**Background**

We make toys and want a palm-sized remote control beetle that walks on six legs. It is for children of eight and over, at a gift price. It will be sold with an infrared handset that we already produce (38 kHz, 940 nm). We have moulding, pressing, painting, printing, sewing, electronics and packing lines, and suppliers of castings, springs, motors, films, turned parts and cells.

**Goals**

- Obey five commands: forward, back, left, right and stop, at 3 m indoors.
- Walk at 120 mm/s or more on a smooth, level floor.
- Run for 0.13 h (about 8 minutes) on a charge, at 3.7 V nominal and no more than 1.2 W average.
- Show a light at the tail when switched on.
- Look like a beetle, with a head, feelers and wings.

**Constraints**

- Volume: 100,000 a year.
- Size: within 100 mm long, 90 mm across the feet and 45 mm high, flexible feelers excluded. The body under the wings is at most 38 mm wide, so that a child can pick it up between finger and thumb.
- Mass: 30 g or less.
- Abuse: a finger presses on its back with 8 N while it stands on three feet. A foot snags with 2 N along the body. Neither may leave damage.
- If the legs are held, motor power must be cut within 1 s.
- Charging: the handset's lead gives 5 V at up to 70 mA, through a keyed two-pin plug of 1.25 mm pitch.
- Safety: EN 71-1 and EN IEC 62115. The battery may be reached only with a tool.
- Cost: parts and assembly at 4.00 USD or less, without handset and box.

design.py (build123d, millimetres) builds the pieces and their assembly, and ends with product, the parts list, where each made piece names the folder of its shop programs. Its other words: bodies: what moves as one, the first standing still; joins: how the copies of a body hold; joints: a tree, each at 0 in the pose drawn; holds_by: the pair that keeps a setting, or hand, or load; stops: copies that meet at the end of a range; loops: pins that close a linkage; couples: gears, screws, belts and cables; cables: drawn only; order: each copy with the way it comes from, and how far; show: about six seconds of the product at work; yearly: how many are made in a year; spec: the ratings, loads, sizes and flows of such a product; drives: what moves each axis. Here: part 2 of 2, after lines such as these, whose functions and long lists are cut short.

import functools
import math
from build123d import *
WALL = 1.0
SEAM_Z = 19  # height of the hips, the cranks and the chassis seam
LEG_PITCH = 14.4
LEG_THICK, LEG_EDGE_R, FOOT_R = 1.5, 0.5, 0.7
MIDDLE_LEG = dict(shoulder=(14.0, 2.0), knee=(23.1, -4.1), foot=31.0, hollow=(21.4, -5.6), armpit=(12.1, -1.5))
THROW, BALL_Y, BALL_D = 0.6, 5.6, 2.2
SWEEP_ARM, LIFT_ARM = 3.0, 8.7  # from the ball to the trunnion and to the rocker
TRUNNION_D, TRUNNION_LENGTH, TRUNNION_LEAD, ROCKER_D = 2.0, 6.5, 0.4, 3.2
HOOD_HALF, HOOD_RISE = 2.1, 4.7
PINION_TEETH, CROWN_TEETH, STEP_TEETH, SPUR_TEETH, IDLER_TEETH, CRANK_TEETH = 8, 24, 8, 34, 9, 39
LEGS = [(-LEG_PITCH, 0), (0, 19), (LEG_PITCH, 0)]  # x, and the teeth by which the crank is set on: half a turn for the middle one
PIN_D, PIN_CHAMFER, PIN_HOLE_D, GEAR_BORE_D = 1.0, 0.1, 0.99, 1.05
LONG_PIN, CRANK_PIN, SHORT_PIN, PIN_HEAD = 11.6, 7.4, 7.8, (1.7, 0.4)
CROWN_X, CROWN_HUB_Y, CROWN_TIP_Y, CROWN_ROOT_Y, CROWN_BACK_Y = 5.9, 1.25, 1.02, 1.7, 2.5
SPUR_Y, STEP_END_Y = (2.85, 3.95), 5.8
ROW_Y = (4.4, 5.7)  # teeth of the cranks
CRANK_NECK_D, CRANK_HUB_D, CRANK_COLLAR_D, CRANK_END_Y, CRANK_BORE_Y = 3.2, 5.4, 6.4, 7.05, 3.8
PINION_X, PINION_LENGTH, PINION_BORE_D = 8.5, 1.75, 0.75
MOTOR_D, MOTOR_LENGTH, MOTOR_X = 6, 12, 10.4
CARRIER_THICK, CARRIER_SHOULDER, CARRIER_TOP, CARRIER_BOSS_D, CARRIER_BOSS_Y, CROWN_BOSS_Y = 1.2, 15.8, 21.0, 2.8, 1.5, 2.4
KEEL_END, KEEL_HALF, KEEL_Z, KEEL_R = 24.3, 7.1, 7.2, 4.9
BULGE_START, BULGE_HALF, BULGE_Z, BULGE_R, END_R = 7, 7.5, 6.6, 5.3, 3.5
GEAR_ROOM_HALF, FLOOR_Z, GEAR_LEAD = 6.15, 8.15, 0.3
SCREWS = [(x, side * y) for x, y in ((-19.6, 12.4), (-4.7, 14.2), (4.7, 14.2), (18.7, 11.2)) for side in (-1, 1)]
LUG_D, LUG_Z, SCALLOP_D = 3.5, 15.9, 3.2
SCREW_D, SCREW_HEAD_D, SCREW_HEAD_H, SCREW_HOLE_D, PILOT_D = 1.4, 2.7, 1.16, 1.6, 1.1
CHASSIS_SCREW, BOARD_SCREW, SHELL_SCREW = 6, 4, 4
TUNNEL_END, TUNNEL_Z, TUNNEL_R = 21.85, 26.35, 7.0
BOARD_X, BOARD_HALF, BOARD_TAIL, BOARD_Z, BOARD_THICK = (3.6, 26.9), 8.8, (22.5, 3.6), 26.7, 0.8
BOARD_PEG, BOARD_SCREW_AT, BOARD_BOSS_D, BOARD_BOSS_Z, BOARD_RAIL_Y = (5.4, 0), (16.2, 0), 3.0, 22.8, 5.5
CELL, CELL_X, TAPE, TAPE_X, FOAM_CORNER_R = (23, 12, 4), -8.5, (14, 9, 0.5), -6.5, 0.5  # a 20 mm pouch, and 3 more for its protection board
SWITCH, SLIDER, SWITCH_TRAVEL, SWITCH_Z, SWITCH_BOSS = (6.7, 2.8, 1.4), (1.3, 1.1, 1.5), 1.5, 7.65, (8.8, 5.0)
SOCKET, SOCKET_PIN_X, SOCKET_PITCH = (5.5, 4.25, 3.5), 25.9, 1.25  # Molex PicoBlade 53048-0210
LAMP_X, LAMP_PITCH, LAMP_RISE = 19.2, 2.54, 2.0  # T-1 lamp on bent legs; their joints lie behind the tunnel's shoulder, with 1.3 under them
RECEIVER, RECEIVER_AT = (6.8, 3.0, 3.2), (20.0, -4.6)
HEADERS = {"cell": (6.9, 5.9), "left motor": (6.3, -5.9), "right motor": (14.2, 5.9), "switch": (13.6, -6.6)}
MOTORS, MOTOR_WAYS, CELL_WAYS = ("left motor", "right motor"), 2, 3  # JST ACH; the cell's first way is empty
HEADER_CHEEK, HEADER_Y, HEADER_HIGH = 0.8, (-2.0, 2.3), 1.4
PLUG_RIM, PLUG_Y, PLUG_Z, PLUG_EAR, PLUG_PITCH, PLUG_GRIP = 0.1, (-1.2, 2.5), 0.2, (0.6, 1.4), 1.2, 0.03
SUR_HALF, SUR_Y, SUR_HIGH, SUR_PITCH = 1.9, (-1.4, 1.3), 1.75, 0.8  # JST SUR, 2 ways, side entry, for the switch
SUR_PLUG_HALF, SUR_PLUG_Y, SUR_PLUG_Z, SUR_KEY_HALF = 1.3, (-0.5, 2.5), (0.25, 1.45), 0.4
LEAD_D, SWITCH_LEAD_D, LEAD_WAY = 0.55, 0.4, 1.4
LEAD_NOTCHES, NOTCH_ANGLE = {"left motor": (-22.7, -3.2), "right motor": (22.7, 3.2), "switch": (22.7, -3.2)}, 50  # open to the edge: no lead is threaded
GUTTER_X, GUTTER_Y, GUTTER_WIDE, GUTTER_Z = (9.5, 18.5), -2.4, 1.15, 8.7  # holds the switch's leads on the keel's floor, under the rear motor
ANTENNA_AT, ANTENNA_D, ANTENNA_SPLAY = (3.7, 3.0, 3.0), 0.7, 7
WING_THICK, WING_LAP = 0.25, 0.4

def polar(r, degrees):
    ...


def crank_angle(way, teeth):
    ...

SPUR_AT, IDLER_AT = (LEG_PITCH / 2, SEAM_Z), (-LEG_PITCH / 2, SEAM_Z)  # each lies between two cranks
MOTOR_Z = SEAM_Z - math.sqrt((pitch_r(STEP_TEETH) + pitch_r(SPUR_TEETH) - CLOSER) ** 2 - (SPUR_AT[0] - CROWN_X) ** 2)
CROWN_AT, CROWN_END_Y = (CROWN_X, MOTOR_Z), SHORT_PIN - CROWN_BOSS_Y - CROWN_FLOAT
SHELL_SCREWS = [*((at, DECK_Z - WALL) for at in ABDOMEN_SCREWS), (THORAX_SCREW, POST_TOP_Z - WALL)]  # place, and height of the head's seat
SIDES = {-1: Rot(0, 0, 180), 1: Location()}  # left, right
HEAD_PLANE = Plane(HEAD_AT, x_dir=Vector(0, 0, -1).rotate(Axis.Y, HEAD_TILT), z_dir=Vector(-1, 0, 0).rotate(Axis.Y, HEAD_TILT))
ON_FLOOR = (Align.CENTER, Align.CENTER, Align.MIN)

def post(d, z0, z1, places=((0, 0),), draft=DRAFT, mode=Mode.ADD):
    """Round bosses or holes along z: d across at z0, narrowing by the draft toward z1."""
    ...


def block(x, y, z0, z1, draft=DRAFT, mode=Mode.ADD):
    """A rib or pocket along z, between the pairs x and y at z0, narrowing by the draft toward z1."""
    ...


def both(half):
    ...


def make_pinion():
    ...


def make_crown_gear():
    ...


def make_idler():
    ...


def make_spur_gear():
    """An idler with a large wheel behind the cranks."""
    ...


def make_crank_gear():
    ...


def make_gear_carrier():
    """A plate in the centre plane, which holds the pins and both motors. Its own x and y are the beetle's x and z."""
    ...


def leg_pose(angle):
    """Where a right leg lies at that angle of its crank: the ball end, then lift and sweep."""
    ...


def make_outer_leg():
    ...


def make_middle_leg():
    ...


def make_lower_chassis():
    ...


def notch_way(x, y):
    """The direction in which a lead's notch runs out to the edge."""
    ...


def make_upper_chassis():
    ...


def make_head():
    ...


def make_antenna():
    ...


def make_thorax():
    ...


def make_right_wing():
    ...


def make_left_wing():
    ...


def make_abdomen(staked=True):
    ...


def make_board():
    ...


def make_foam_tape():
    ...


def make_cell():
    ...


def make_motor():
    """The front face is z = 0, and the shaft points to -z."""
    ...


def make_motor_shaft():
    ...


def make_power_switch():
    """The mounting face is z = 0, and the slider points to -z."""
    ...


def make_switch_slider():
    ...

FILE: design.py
def make_charging_socket():
    """It hangs under the board, mouth toward +x; the origin lies between its pins."""
    deep, wide, high = SOCKET
    with BuildPart() as socket:
        block((-0.5, deep - 0.5), both(wide / 2), 0, -high, 0)
        block((1.5, deep), both(wide / 2 - 0.5), -0.6, 0.5 - high, 0, Mode.SUBTRACT)
        block((1.5, deep), both(0.5), -high, 0.5 - high, 0, Mode.SUBTRACT)  # key
        for y in both(SOCKET_PITCH / 2):
            post(0.4, 0, BOARD_THICK + 0.3, [(0, y)], draft=0)
            block((1.5, 4), (y - 0.16, y + 0.16), -1.2, -1.6, 0)
    return socket.part


def make_lead_plug(ways=MOTOR_WAYS):
    """It is pressed down into its socket, which two ears key it to; its leads leave toward +y."""
    half = ways * PLUG_PITCH / 2 + PLUG_RIM
    with BuildPart() as plug:
        block(both(half), PLUG_Y, PLUG_Z, HEADER_HIGH, 0)
        block(both(half + 0.3), PLUG_EAR, PLUG_Z, HEADER_HIGH, 0)
    return plug.part


def make_lead_socket(ways=MOTOR_WAYS):
    half = ways * PLUG_PITCH / 2 + PLUG_RIM
    with BuildPart() as socket:
        block(both(half + HEADER_CHEEK), HEADER_Y, 0, HEADER_HIGH, 0)
        block(both(half - PLUG_GRIP / 2), PLUG_Y, PLUG_Z, HEADER_HIGH, 0, Mode.SUBTRACT)
        block(both(half + 0.3), PLUG_EAR, PLUG_Z, HEADER_HIGH, 0, Mode.SUBTRACT)
    return socket.part


def make_cell_plug():
    return make_lead_plug(CELL_WAYS)


def make_cell_socket():
    return make_lead_socket(CELL_WAYS)


def make_switch_plug():
    """It is pushed in from the board's edge, and a rib on its back keys it; its leads leave toward +y."""
    with BuildPart() as plug:
        block(both(SUR_PLUG_HALF), SUR_PLUG_Y, *SUR_PLUG_Z, 0)
        block(both(SUR_KEY_HALF), SUR_PLUG_Y, SUR_PLUG_Z[1], SUR_HIGH, 0)
    return plug.part


def make_switch_socket():
    with BuildPart() as socket:
        block(both(SUR_HALF), SUR_Y, 0, SUR_HIGH, 0)
        block(both(SUR_PLUG_HALF - PLUG_GRIP / 2), SUR_PLUG_Y, *SUR_PLUG_Z, 0, Mode.SUBTRACT)
        block(both(SUR_KEY_HALF), SUR_PLUG_Y, SUR_PLUG_Z[1], SUR_HIGH, 0, Mode.SUBTRACT)
    return socket.part


def make_tail_lamp():
    """It lies on the board, lens toward +x; the origin lies between its legs."""
    with BuildPart() as lamp:
        with BuildSketch(Plane.XZ.shift_origin((1.2, 0, LAMP_RISE))):
            with BuildLine():
                Polyline((3.7, 1.5), (1, 1.5), (1, 1.9), (0, 1.9), (0, 0), (5.2, 0))
                RadiusArc((3.7, 1.5), (5.2, 0), 1.5)
            make_face()
        revolve(axis=Axis((0, 0, LAMP_RISE), (1, 0, 0)))
        for y in both(LAMP_PITCH / 2):
            block(both(0.25), (y - 0.25, y + 0.25), -BOARD_THICK - 0.3, LAMP_RISE + 0.25, 0)
            block((0, 1.5), (y - 0.25, y + 0.25), LAMP_RISE - 0.25, LAMP_RISE + 0.25, 0)
    return lamp.part


def make_infrared_receiver():
    long, wide, high = RECEIVER
    with BuildPart() as receiver:
        Box(long, wide, high - 1, align=ON_FLOOR)
        with Locations(*((x, 0, high - 1.3) for x in both(long / 4))):
            Sphere(1.3)
    return receiver.part


def screw(length):
    with BuildPart() as part:
        with BuildSketch(Plane.XZ):
            Polygon((0, -length), (0.15, -length), (SCREW_D / 2, 1.12 - length), (SCREW_D / 2, 0), (SCREW_HEAD_D / 2, 0), (SCREW_HEAD_D / 2, 0.67), (0.95, SCREW_HEAD_H), (0, SCREW_HEAD_H), align=None)
        revolve(axis=Axis.Z)
        for a, b in ((0.7, 0.16), (0.16, 0.7)):
            block(both(a), both(b), SCREW_HEAD_H, 0.5, 0, Mode.SUBTRACT)
    return part.part


def pin(length):
    with BuildPart() as part:
        post(PIN_D, 0, length, draft=0)
        chamfer(part.edges().filter_by(GeomType.CIRCLE), PIN_CHAMFER)
    return part.part


def make_long_pin():
    return pin(LONG_PIN)


def make_crank_pin():
    return pin(CRANK_PIN)


def make_short_pin():
    shank, (across, high) = pin(SHORT_PIN + 2 * PIN_CHAMFER), PIN_HEAD
    with BuildPart() as part:
        post(across, SHORT_PIN, SHORT_PIN + high, draft=0)
        chamfer(part.edges().sort_by(Axis.Z)[-1], PIN_CHAMFER)
        add(shank)
    return part.part


# Places on the right side

def on_pin(at, angle=0.0):
    return Pos(at[0], 0, at[1]) * Rot(-90, 0, 0) * Rot(0, 0, angle)


def meshed(at, teeth, mate_at, mate_teeth, mate_angle):
    """The angle at which a gear's teeth fall into the gaps of its mate."""
    line = math.degrees(math.atan2(mate_at[1] - at[1], at[0] - mate_at[0]))
    return line + 180 + 180 / teeth - (mate_angle - line) * mate_teeth / teeth


def gear_angles(way):
    """How the reduction gears and the idler of one side stand."""
    crank = (0, SEAM_Z), CRANK_TEETH, crank_angle(way, LEGS[1][1])
    spur, idler = (meshed(at, IDLER_TEETH, *crank) for at in (SPUR_AT, IDLER_AT))
    crown = meshed(CROWN_AT, STEP_TEETH, SPUR_AT, SPUR_TEETH, spur)
    return {"spur": spur, "idler": idler, "crown": crown, "pinion": 180 / PINION_TEETH - crown * CROWN_TEETH / PINION_TEETH}


def on_motor_axis(x, angle=0.0):
    return Plane((x, 0, MOTOR_Z), x_dir=(0, *polar(1, angle)), z_dir=(1, 0, 0)).location


def leg_place(way, x, teeth):
    return SIDES[way] * Pos(x, 0, 0) * leg_pose(crank_angle(way, teeth))


def header_place(x, y):
    """On the board, with the leads toward its nearer edge."""
    return Pos(x, y, BOARD_Z + BOARD_THICK) * Rot(0, 0, 0 if y > 0 else 180)


def antenna_place(way):
    return HEAD_PLANE.location * Plane((ANTENNA_AT[0], way * ANTENNA_AT[1], ANTENNA_AT[2]), x_dir=(0, 0, 1), z_dir=(0, -1, 0)).location * Rot(-way * ANTENNA_SPLAY, 0, 0)


if __name__ == "__main__":
    outer_leg, middle_leg, antenna = make_outer_leg(), make_middle_leg(), make_antenna()
    pinion, crown, spur, crank, idler = make_pinion(), make_crown_gear(), make_spur_gear(), make_crank_gear(), make_idler()
    motor, shaft, long_pin, crank_pin, short_pin = make_motor(), make_motor_shaft(), make_long_pin(), make_crank_pin(), make_short_pin()
    chassis_screw, shell_screw, lead_socket, lead_plug = screw(CHASSIS_SCREW), screw(SHELL_SCREW), make_lead_socket(), make_lead_plug()
    sides, angles, board_top = SIDES.values(), {way: gear_angles(way) for way in SIDES}, BOARD_Z + BOARD_THICK
    assembly = Compound(children=[
        Location() * make_lower_chassis(),  # Lower chassis-1
        Location() * make_upper_chassis(),  # Upper chassis-1
        Rot(90, 0, 0) * make_gear_carrier(),  # Gear carrier-1
        *[on_pin(at) * Pos(0, 0, -LONG_PIN / 2) * long_pin for at in (IDLER_AT, SPUR_AT)],  # Long pin
        *[on_pin((x, SEAM_Z)) * Pos(0, 0, -CRANK_PIN / 2) * crank_pin for x, _ in LEGS],  # Crank pin
        *[side * on_pin(CROWN_AT) * Pos(0, 0, -CROWN_BOSS_Y) * short_pin for side in sides],  # Short pin
        *[side * on_motor_axis(MOTOR_X) * motor for side in sides],  # Motor
        *[side * on_motor_axis(MOTOR_X) * shaft for side in sides],  # Motor shaft
        *[SIDES[way] * on_motor_axis(PINION_X, angles[way]["pinion"]) * pinion for way in SIDES],  # Pinion
        *[SIDES[way] * on_pin(CROWN_AT, angles[way]["crown"]) * crown for way in SIDES],  # Crown gear
        *[SIDES[way] * on_pin(SPUR_AT, angles[way]["spur"]) * spur for way in SIDES],  # Spur gear
        *[SIDES[way] * on_pin((x, SEAM_Z), crank_angle(way, teeth)) * crank for way in SIDES for x, teeth in LEGS],  # Crank gear
        *[SIDES[way] * on_pin(IDLER_AT, angles[way]["idler"]) * idler for way in SIDES],  # Idler
        *[leg_place(way, *at) * outer_leg for way in SIDES for at in LEGS[::2]],  # Outer leg
        *[leg_place(way, *LEGS[1]) * middle_leg for way in SIDES],  # Middle leg
        *[Pos(*at, LUG_Z) * Rot(180, 0, 0) * chassis_screw for at in SCREWS],  # Chassis screw
        Pos(0, 0, SWITCH_Z) * make_power_switch(),  # Power switch-1
        Pos(-SWITCH_TRAVEL / 2, 0, SWITCH_Z) * make_switch_slider(),  # Switch slider-1
        Pos(0, 0, BOARD_Z) * make_board(),  # Board-1
        Pos(*BOARD_SCREW_AT, board_top) * screw(BOARD_SCREW),  # Board screw-1
        *[header_place(*HEADERS[name]) * lead_socket for name in MOTORS],  # Lead socket
        *[header_place(*HEADERS[name]) * lead_plug for name in MOTORS],  # Lead plug
        header_place(*HEADERS["cell"]) * make_cell_socket(),  # Cell socket-1
        header_place(*HEADERS["cell"]) * make_cell_plug(),  # Cell plug-1
        header_place(*HEADERS["switch"]) * make_switch_socket(),  # Switch socket-1
        header_place(*HEADERS["switch"]) * make_switch_plug(),  # Switch plug-1
        Pos(SOCKET_PIN_X, 0, BOARD_Z) * make_charging_socket(),  # Charging socket-1
        Pos(LAMP_X, 0, board_top) * make_tail_lamp(),  # Tail lamp-1
        Pos(*RECEIVER_AT, board_top) * make_infrared_receiver(),  # Infrared receiver-1
        Pos(TAPE_X, 0, TUNNEL_Z) * make_foam_tape(),  # Foam tape-1
        Pos(CELL_X, 0, TUNNEL_Z + TAPE[2]) * make_cell(),  # Cell-1
        Location() * make_abdomen(),  # Abdomen-1
        Location() * make_left_wing(),  # Left wing-1
        Pos(0, 0, WING_LAP) * make_right_wing(),  # Right wing-1
        Location() * make_thorax(),  # Thorax-1
        *[Pos(*at, z) * Rot(180, 0, 0) * shell_screw for at, z in SHELL_SCREWS],  # Shell screw
        HEAD_PLANE.location * make_head(),  # Head-1
        *[antenna_place(way) * antenna for way in (-1, 1)],  # Antenna
    ])


def drive_train(side, way, n):
    """Bodies, joints, couples, loops and assembly steps of one side; n is 1 on the left and 2 on the right."""
    train = dict(bodies={}, joints=[], couples=[], loops=[], steps=[])
    ahead = [0, -1, 0]  # a crank that turns about this axis walks the beetle forward

    def wheel(name, copies, x, y, z, axis=ahead):
        train["bodies"][f"{side} {name}"] = copies
        train["joints"].append({"name": f"{side} {name}", "type": "hinge", "on": "body", "moves": f"{side} {name}", "at": [way * x, way * y, z], "axis": axis})

    def mesh(name, drive, ratio, between):
        train["couples"].append({"follows": f"{side} {name}", "drive": f"{side} {drive}", "ratio": -ratio, "between": between})

    def place(x):
        return "middle" if x == 0 else "front" if way * x < 0 else "rear"

    pinion, crown, spur, idler = (f"{name}-{n}" for name in ("Pinion", "Crown gear", "Spur gear", "Idler"))
    cranks = [f"Crank gear-{3 * n - k}" for k in (2, 1, 0)]
    legs = [f"Outer leg-{2 * n - 1}", f"Middle leg-{n}", f"Outer leg-{2 * n}"]
    for (x, teeth), crank, limb in zip(LEGS, cranks, legs):
        name, hip = f"{side} {place(x)}", leg_place(way, x, teeth)
        wheel(f"{place(x)} crank", [crank], x, ROW_Y[0], SEAM_Z)
        train["bodies"][f"{name} leg"] = [limb]
        train["joints"].append({"name": f"{name} hip", "type": "ball", "on": f"{name} crank", "moves": f"{name} leg", "at": list(hip.position), "axis": ahead, "range": [-25, 25]})
        for z in both(TRUNNION_LENGTH / 2 - TRUNNION_LEAD):  # each end of the trunnion slides past its slot's walls, on an arc about the rocker
            slide = Plane(hip).from_local_coords((0, z, LIFT_ARM - SWEEP_ARM)) - hip.position
            train["loops"].append({"between": [f"{name} leg", "body"], "type": "slot", "at": [way * x, way * (BALL_Y + SWEEP_ARM), SEAM_Z + z], "axis": list(Plane(hip).x_dir.cross(slide).normalized()), "along": list(slide.normalized())})
    wheel("idler", [idler], IDLER_AT[0], ROW_Y[0], SEAM_Z)
    wheel("spur", [spur], SPUR_AT[0], SPUR_Y[1], SEAM_Z)
    wheel("crown", [crown], CROWN_X, CROWN_BACK_Y, MOTOR_Z)
    wheel("rotor", [f"Motor shaft-{n}", pinion], MOTOR_X + MOTOR_LENGTH / 2, 0, MOTOR_Z, [-1, 0, 0])
    for name, gear, (x, _), crank in zip(("idler", "spur"), (idler, spur), LEGS[::2], cranks[::2]):
        mesh(name, "middle crank", CRANK_TEETH / IDLER_TEETH, [gear, cranks[1]])
        mesh(f"{place(x)} crank", name, IDLER_TEETH / CRANK_TEETH, [crank, gear])
    mesh("crown", "spur", SPUR_TEETH / STEP_TEETH, [crown, spur])
    mesh("rotor", "crown", CROWN_TEETH / PINION_TEETH, [pinion, crown])
    train["steps"] = [
        {"group": f"{side} crown", "steps": [{"put": [f"Short pin-{n}"]}, {"put": [crown], "from": [0, -way, 0], "travel": 10}]},
        {"put": [f"@{side} crown"], "from": [0, way, 0], "travel": 12},
        {"group": f"{side} motor", "steps": [{"put": [f"Motor-{n}", f"Motor shaft-{n}"]}, {"put": [pinion], "from": [-way, 0, 0], "travel": 5}]},
        {"put": [f"@{side} motor"], "from": [way, 0, 0], "travel": 15},
        *({"put": gears, "from": [0, way, 0], "travel": 12} for gears in ([spur, idler], cranks))]
    train["leg steps"] = [{"put": [limb], "path": [[0, way * (CRANK_END_Y - BALL_Y + BALL_D / 2 + 0.15), 0], [0, 0, 25]]} for limb in legs]
    return train


def lead(colour, *way, d=LEAD_D):
    return {"d": d, "finish": f"{colour} plastic", "through": [["body", list(point), list(direction)] for point, direction in way]}


def leads():
    """Four pairs; k is 1 for the outer lead of a pair and -1 for the inner one."""
    up, aft, ahead, apart = (0, 0, 1), (1, 0, 0), (-1, 0, 0), LEAD_D / 2 + 0.02
    motor_tail, cell_z, deck_z = MOTOR_X + MOTOR_LENGTH + LEAD_D / 2, TUNNEL_Z + TAPE[2] + CELL[2] / 2, SEAM_Z + HOOD_RISE + LEAD_D

    def through_notch(name, k):
        x, y = LEAD_NOTCHES[name]
        return [(Vector(x, y, SEAM_Z + WALL / 2) + notch_way(x, y).cross(Vector(up)) * math.copysign(apart, -x * y) * k, up),
                ((x - math.copysign(1.2, x), math.copysign(KEEL_HALF + 0.3 * k - 0.4, y), deck_z - 0.3), (-x, 6 * y, 4))]

    def along_deck(side, k):
        return [((x, side * (KEEL_HALF + 0.8 + k * apart), deck_z), aft) for x in (-LEG_PITCH - 3, -1)]

    def into_plug(name, k, coming, pitch=PLUG_PITCH, off_centre=0.0):
        (x, y), top = HEADERS[name], BOARD_Z + BOARD_THICK + HEADER_HIGH / 2
        x, side = x + off_centre + coming * k * pitch / 2, math.copysign(1, y)
        return [((x - coming * 2, side * (BOARD_HALF + 1.5 + k * apart), deck_z), (coming, 0, 0)), ((x, side * (BOARD_HALF + 1.8), top - 1.9), up), ((x, y + side * PLUG_Y[1], top), (0, -side, 0))]

    found = []
    for k in (1, -1):
        for name, way in (("left motor", -1), ("right motor", 1)):
            start = ((way * motor_tail, way * (1 + 0.7 * k), MOTOR_Z + 0.5), up)
            found.append(lead("red" if k > 0 else "blue", start, *through_notch(name, k), *(along_deck(way, k) if way < 0 else []), *into_plug(name, k, -way)))
        cell_end = CELL_X - CELL[0] / 2
        found.append(lead("red" if k > 0 else "black", ((cell_end, 4.3 - 0.6 * k, cell_z), ahead), ((cell_end - 2.1 - k * apart, 6.2, cell_z - 1.6), (0, 1, -1)), *along_deck(1, k), *into_plug("cell", k, 1, off_centre=-PLUG_PITCH / 2)))
        gutter = [((x, GUTTER_Y - k * apart, BULGE_Z + WALL + 0.5), aft) for x in GUTTER_X]
        found.append(lead("yellow", ((0.75 - 0.75 * k, -SWITCH[1] / 2 - apart, FLOOR_Z + 0.5), (1, -0.4 - 0.3 * k, 0)), ((BULGE_START, GUTTER_Y - k * apart, FLOOR_Z + 0.5), aft), *gutter,
                          ((LEAD_NOTCHES["switch"][0] - 0.2, -3.4 - k * apart, MOTOR_Z - 1), up), *through_notch("switch", k), *into_plug("switch", k, -1, SUR_PITCH), d=SWITCH_LEAD_D))
    return found


def copies(name, count):
    return [f"{name}-{k + 1}" for k in range(count)]


def made(name, material, finish, **more):
    return {name: {"folder": name.lower().replace(" ", "_"), "material": material, "finish": finish, **more}}


LEFT, RIGHT = drive_train("left", -1, 1), drive_train("right", 1, 2)
RATIO = CROWN_TEETH / PINION_TEETH * SPUR_TEETH / STEP_TEETH * CRANK_TEETH / IDLER_TEETH
MOTOR_RPM, MOTOR_RATED, MOTOR_STALL, EFFICIENCY = 25000, 0.00013, 0.0004, 0.7  # N m
MOTOR = "coreless DC motor 6 x 12, 3.7 V, 0.45 A stalled"
SLIDE_SWITCH = "miniature slide switch 6.7 x 2.8, top knob, 6 V 0.3 A"
UP, DOWN = [0, 0, 1], [0, 0, -1]
PLUGS, SOCKETS = ([*copies(f"Lead {half}", len(MOTORS)), f"Cell {half}-1", f"Switch {half}-1"] for half in ("plug", "socket"))

product = {
    "name": "Infrared walking beetle",
    "yearly": 100000,
    "pieces": {
        **made("Lower chassis", "ABS", "black plastic"),
        **made("Upper chassis", "ABS", "black plastic"),
        **made("Gear carrier", "ABS", "black plastic"),
        **made("Pinion", "PA6", "#e8e0c8 plastic"),
        **made("Crown gear", "PA6", "#e8e0c8 plastic"),
        **made("Spur gear", "PA6", "#e8e0c8 plastic"),
        **made("Crank gear", "PA6", "#e8e0c8 plastic"),
        **made("Idler", "PA6", "#e8e0c8 plastic"),
        **made("Outer leg", "acetal (POM)", "black plastic"),
        **made("Middle leg", "acetal (POM)", "black plastic"),
        **made("Abdomen", "ABS", "translucent #3a3a38 plastic", set=True),  # the shells are transparent ABS (MABS) with a smoke dye that passes 940 nm and the lamp's light
        **made("Thorax", "ABS", "translucent #2c2e2c plastic"),
        **made("Head", "ABS", "translucent #3a352e plastic"),
        **made("Left wing", "PP", "clear #d4667e plastic", flexible=True),
        **made("Right wing", "PP", "clear #d4667e plastic", flexible=True),
        **made("Antenna", "PA6", "black plastic", flexible=True),
        **made("Board", "FR4", "green"),
        **made("Foam tape", "foam", "light grey plastic"),
        **made("Long pin", "stainless steel 304", "steel"),
        **made("Crank pin", "stainless steel 304", "steel"),
        **made("Short pin", "stainless steel 304", "steel"),
        "Chassis screw": {"bought": f"TAPPING {SCREW_D}x{CHASSIS_SCREW}"},
        "Board screw": {"bought": f"TAPPING {SCREW_D}x{BOARD_SCREW}"},
        "Shell screw": {"bought": f"TAPPING {SCREW_D}x{SHELL_SCREW}"},
        "Motor": {"bought": MOTOR, "material": "steel", "finish": "nickel", "grams": 1.5},
        "Motor shaft": {"bought": MOTOR, "material": "steel", "finish": "steel", "grams": 0.05},
        "Cell": {"bought": "lithium polymer cell 401220, 3.7 V 70 mAh 15 C, with protection circuit, 23 long", "finish": "aluminium", "grams": 2.0},
        "Power switch": {"bought": SLIDE_SWITCH, "finish": "nickel", "grams": 0.08},
        "Switch slider": {"bought": SLIDE_SWITCH, "finish": "black plastic", "grams": 0.02},
        "Charging socket": {"bought": "Molex PicoBlade 53048-0210 socket, 2 pins, 1.25 pitch, 1 A", "finish": "#e0c060 plastic", "grams": 0.08},
        "Lead socket": {"bought": "JST ACH header BM02B-ACHSS-GAN-ETF, 2 pins, 1.2 pitch, 2 A", "finish": "white plastic", "grams": 0.02},
        "Lead plug": {"bought": "JST ACH plug ACHR-02V-S, 2 ways, crimped on its leads, 2 A", "finish": "white plastic", "grams": 0.02},
        "Cell socket": {"bought": "JST ACH header BM03B-ACHSS-GAN-ETF, 3 pins, 1.2 pitch, 2 A", "finish": "white plastic", "grams": 0.03},
        "Cell plug": {"bought": "JST ACH plug ACHR-03V-S, 3 ways, crimped on its leads, 2 A", "finish": "white plastic", "grams": 0.03},
        "Switch socket": {"bought": "JST SUR header SM02B-SURS-TF, 2 pins, 0.8 pitch, 0.5 A", "finish": "white plastic", "grams": 0.02},
        "Switch plug": {"bought": "JST SUR plug 02SUR-32S, 2 ways, pressed on its leads, 0.5 A", "finish": "white plastic", "grams": 0.01},
        "Tail lamp": {"bought": "LED 3 mm, green, 10 mA", "finish": "clear", "grams": 0.1},
        "Infrared receiver": {"bought": "infrared receiver TSOP75338, 38 kHz, 2.5 to 5.5 V", "finish": "black plastic", "grams": 0.08},
    },
    "bodies": {"body": ["Lower chassis-1"], **LEFT["bodies"], **RIGHT["bodies"], "slider": ["Switch slider-1"]},
    "joins": [
        *([name, "Gear carrier-1", "press"] for name in copies("Long pin", 2) + copies("Crank pin", len(LEGS)) + copies("Short pin", 2) + copies("Motor", 2)),
        *([f"Pinion-{n}", f"Motor shaft-{n}", "press"] for n in (1, 2)),
        *([name, "Board-1", "solder"] for name in ("Charging socket-1", "Tail lamp-1", "Infrared receiver-1", *SOCKETS)),
        *([plug, socket, "press"] for plug, socket in zip(PLUGS, SOCKETS)),
        *([name, "Foam tape-1", "glue"] for name in ("Upper chassis-1", "Cell-1")),  # double-sided tape that peels off
        ["Head-1", "Upper chassis-1", "glue"],
        *(["Abdomen-1", name, "stake"] for name in ("Left wing-1", "Right wing-1")),
        *([name, "Head-1", "glue"] for name in copies("Antenna", 2)),
    ],
    "joints": [
        *LEFT["joints"], *RIGHT["joints"],
        {"name": "power", "type": "slide", "on": "body", "moves": "slider", "at": [0, 0, SWITCH_Z], "axis": [1, 0, 0], "range": [0, SWITCH_TRAVEL], "holds_by": ["Switch slider-1", "Power switch-1"]},
    ],
    "stops": [{"joint": "power", "at": at, "between": ["Switch slider-1", "Power switch-1"]} for at in (0, SWITCH_TRAVEL)],
    "loops": LEFT["loops"] + RIGHT["loops"],
    "couples": LEFT["couples"] + RIGHT["couples"],
    "drives": [
        {"joint": f"{side} middle crank", "by": [f"Motor-{n}", f"Motor shaft-{n}"], "rated": round(MOTOR_RATED * RATIO * EFFICIENCY, 4), "peak": round(MOTOR_STALL * RATIO * EFFICIENCY, 4), "speed": round(6 * MOTOR_RPM / RATIO, -2), "brake": False}
        for n, side in enumerate(("left", "right"), 1)
    ],
    # It stands on its feet without power. The sides run free of each other: when only the middle feet are down, it rocks 7 degrees onto an outer pair
    # Rails:
    #   BAT   the cell, 3.7 V (3.0 to 4.2); red and black leads to the three-way socket J2. It feeds the bridges: 0.3 A walking, 0.9 A stalled.
    #   CHG   5 V, 70 mA, from the handset's USB plug, whose lead goes into the socket J1; the charger U4 fills the cell to 4.2 V.
    #   VCC   BAT behind the power switch (yellow leads to the small socket J3), 15 mA, for the controller U1 and the bridges' logic.
    #   VIR   VCC through 100 ohms, 1 mA, for the receiver U2, which is on the board and feeds U1 through R6.
    # Left motor (the front can): bridge B of U3, 1.5 A, red and blue leads to the socket J4. Right motor (the rear can): bridge A, leads to J5.
    # Both return through the shunt R3, which U1 reads between the lamp's flashes: after 0.5 s of stall it stops both motors until the next command.
    # No motor current passes the power switch. U1 flashes the tail lamp D1 through R2. There are no brakes or encoders.
    # The handset's stop key lets the bridges' inputs fall, and the power switch puts U3 to sleep: either way no current flows.
    "cables": leads(),
    "order": [
        {"put": ["Lower chassis-1"]},
        {"put": ["Power switch-1", "Switch slider-1"], "from": UP, "travel": 20},
        {"group": "gearbox", "steps": [
            {"put": ["Gear carrier-1"]},
            {"put": copies("Long pin", 2) + copies("Crank pin", len(LEGS)), "from": [0, 1, 0], "travel": 12},
            *LEFT["steps"], *RIGHT["steps"]]},
        {"put": ["@gearbox"], "from": UP, "travel": 20},
        *LEFT["leg steps"], *RIGHT["leg steps"],  # each lies on its rocker's land, with its trunnion in the slot and its ball end in the cup
        {"put": ["Upper chassis-1"], "from": UP, "travel": 15},
        {"put": copies("Chassis screw", len(SCREWS)), "from": DOWN, "travel": 12},
        {"group": "electronics", "steps": [{"put": ["Board-1"]}, {"put": ["Infrared receiver-1", "Tail lamp-1", *SOCKETS], "from": UP, "travel": 8}, {"put": ["Charging socket-1"], "from": DOWN, "travel": 8}]},
        {"put": ["@electronics"], "from": UP, "travel": 12},
        {"put": ["Board screw-1"], "from": UP, "travel": 12},
        {"put": ["Foam tape-1"], "from": UP, "travel": 10},
        {"put": ["Cell-1"], "from": UP, "travel": 10},
        {"put": ["Switch plug-1"], "from": [0, -1, 0], "travel": 4},
        {"put": [*copies("Lead plug", len(MOTORS)), "Cell plug-1"], "from": UP, "travel": 6},
        {"group": "back", "steps": [{"put": ["Abdomen-1"]}, {"put": ["Left wing-1"], "from": UP, "travel": 20}, {"put": ["Right wing-1"], "from": UP, "travel": 20}]},
        {"put": ["@back"], "from": UP, "travel": 20},
        {"put": ["Thorax-1"], "from": UP, "travel": 22},
        {"put": copies("Shell screw", len(SHELL_SCREWS)), "from": DOWN, "travel": 24},
        {"put": ["Head-1"], "from": list(HEAD_PLANE.z_dir), "travel": 12},
        {"put": copies("Antenna", 2), "from": list(HEAD_PLANE.z_dir), "travel": 8},
    ],
    "show": [
        {"move": {"power": SWITCH_TRAVEL}, "seconds": 0.3},
        {"light": True, "seconds": 0.3},
        {"move": {"left middle crank": 1080, "right middle crank": 1080}, "seconds": 2.4, "steady": True},
        {"move": {"right middle crank": 1440}, "seconds": 0.8, "steady": True},
        {"move": {"left middle crank": 1440}, "seconds": 0.8, "steady": True},
        {"move": {"left middle crank": 720, "right middle crank": 720}, "seconds": 1.6, "steady": True},
    ],
    "spec": {
        "size": [87, 75, None], "grams": 20,
        "volts": 3.7, "watts": 1.2, "run_hours": 0.13,
        "loads": [  # a finger presses 8 N on its back, of which the lone foot of a tripod takes 3.7; a foot snags with 2 N
            {"on": "Middle leg-2", "newtons": newtons, "way": way, "at": [0, BALL_Y + MIDDLE_LEG["foot"], FOOT_R]} for newtons, way in ((3.7, UP), (2, [1, 0, 0]))],
    },
}
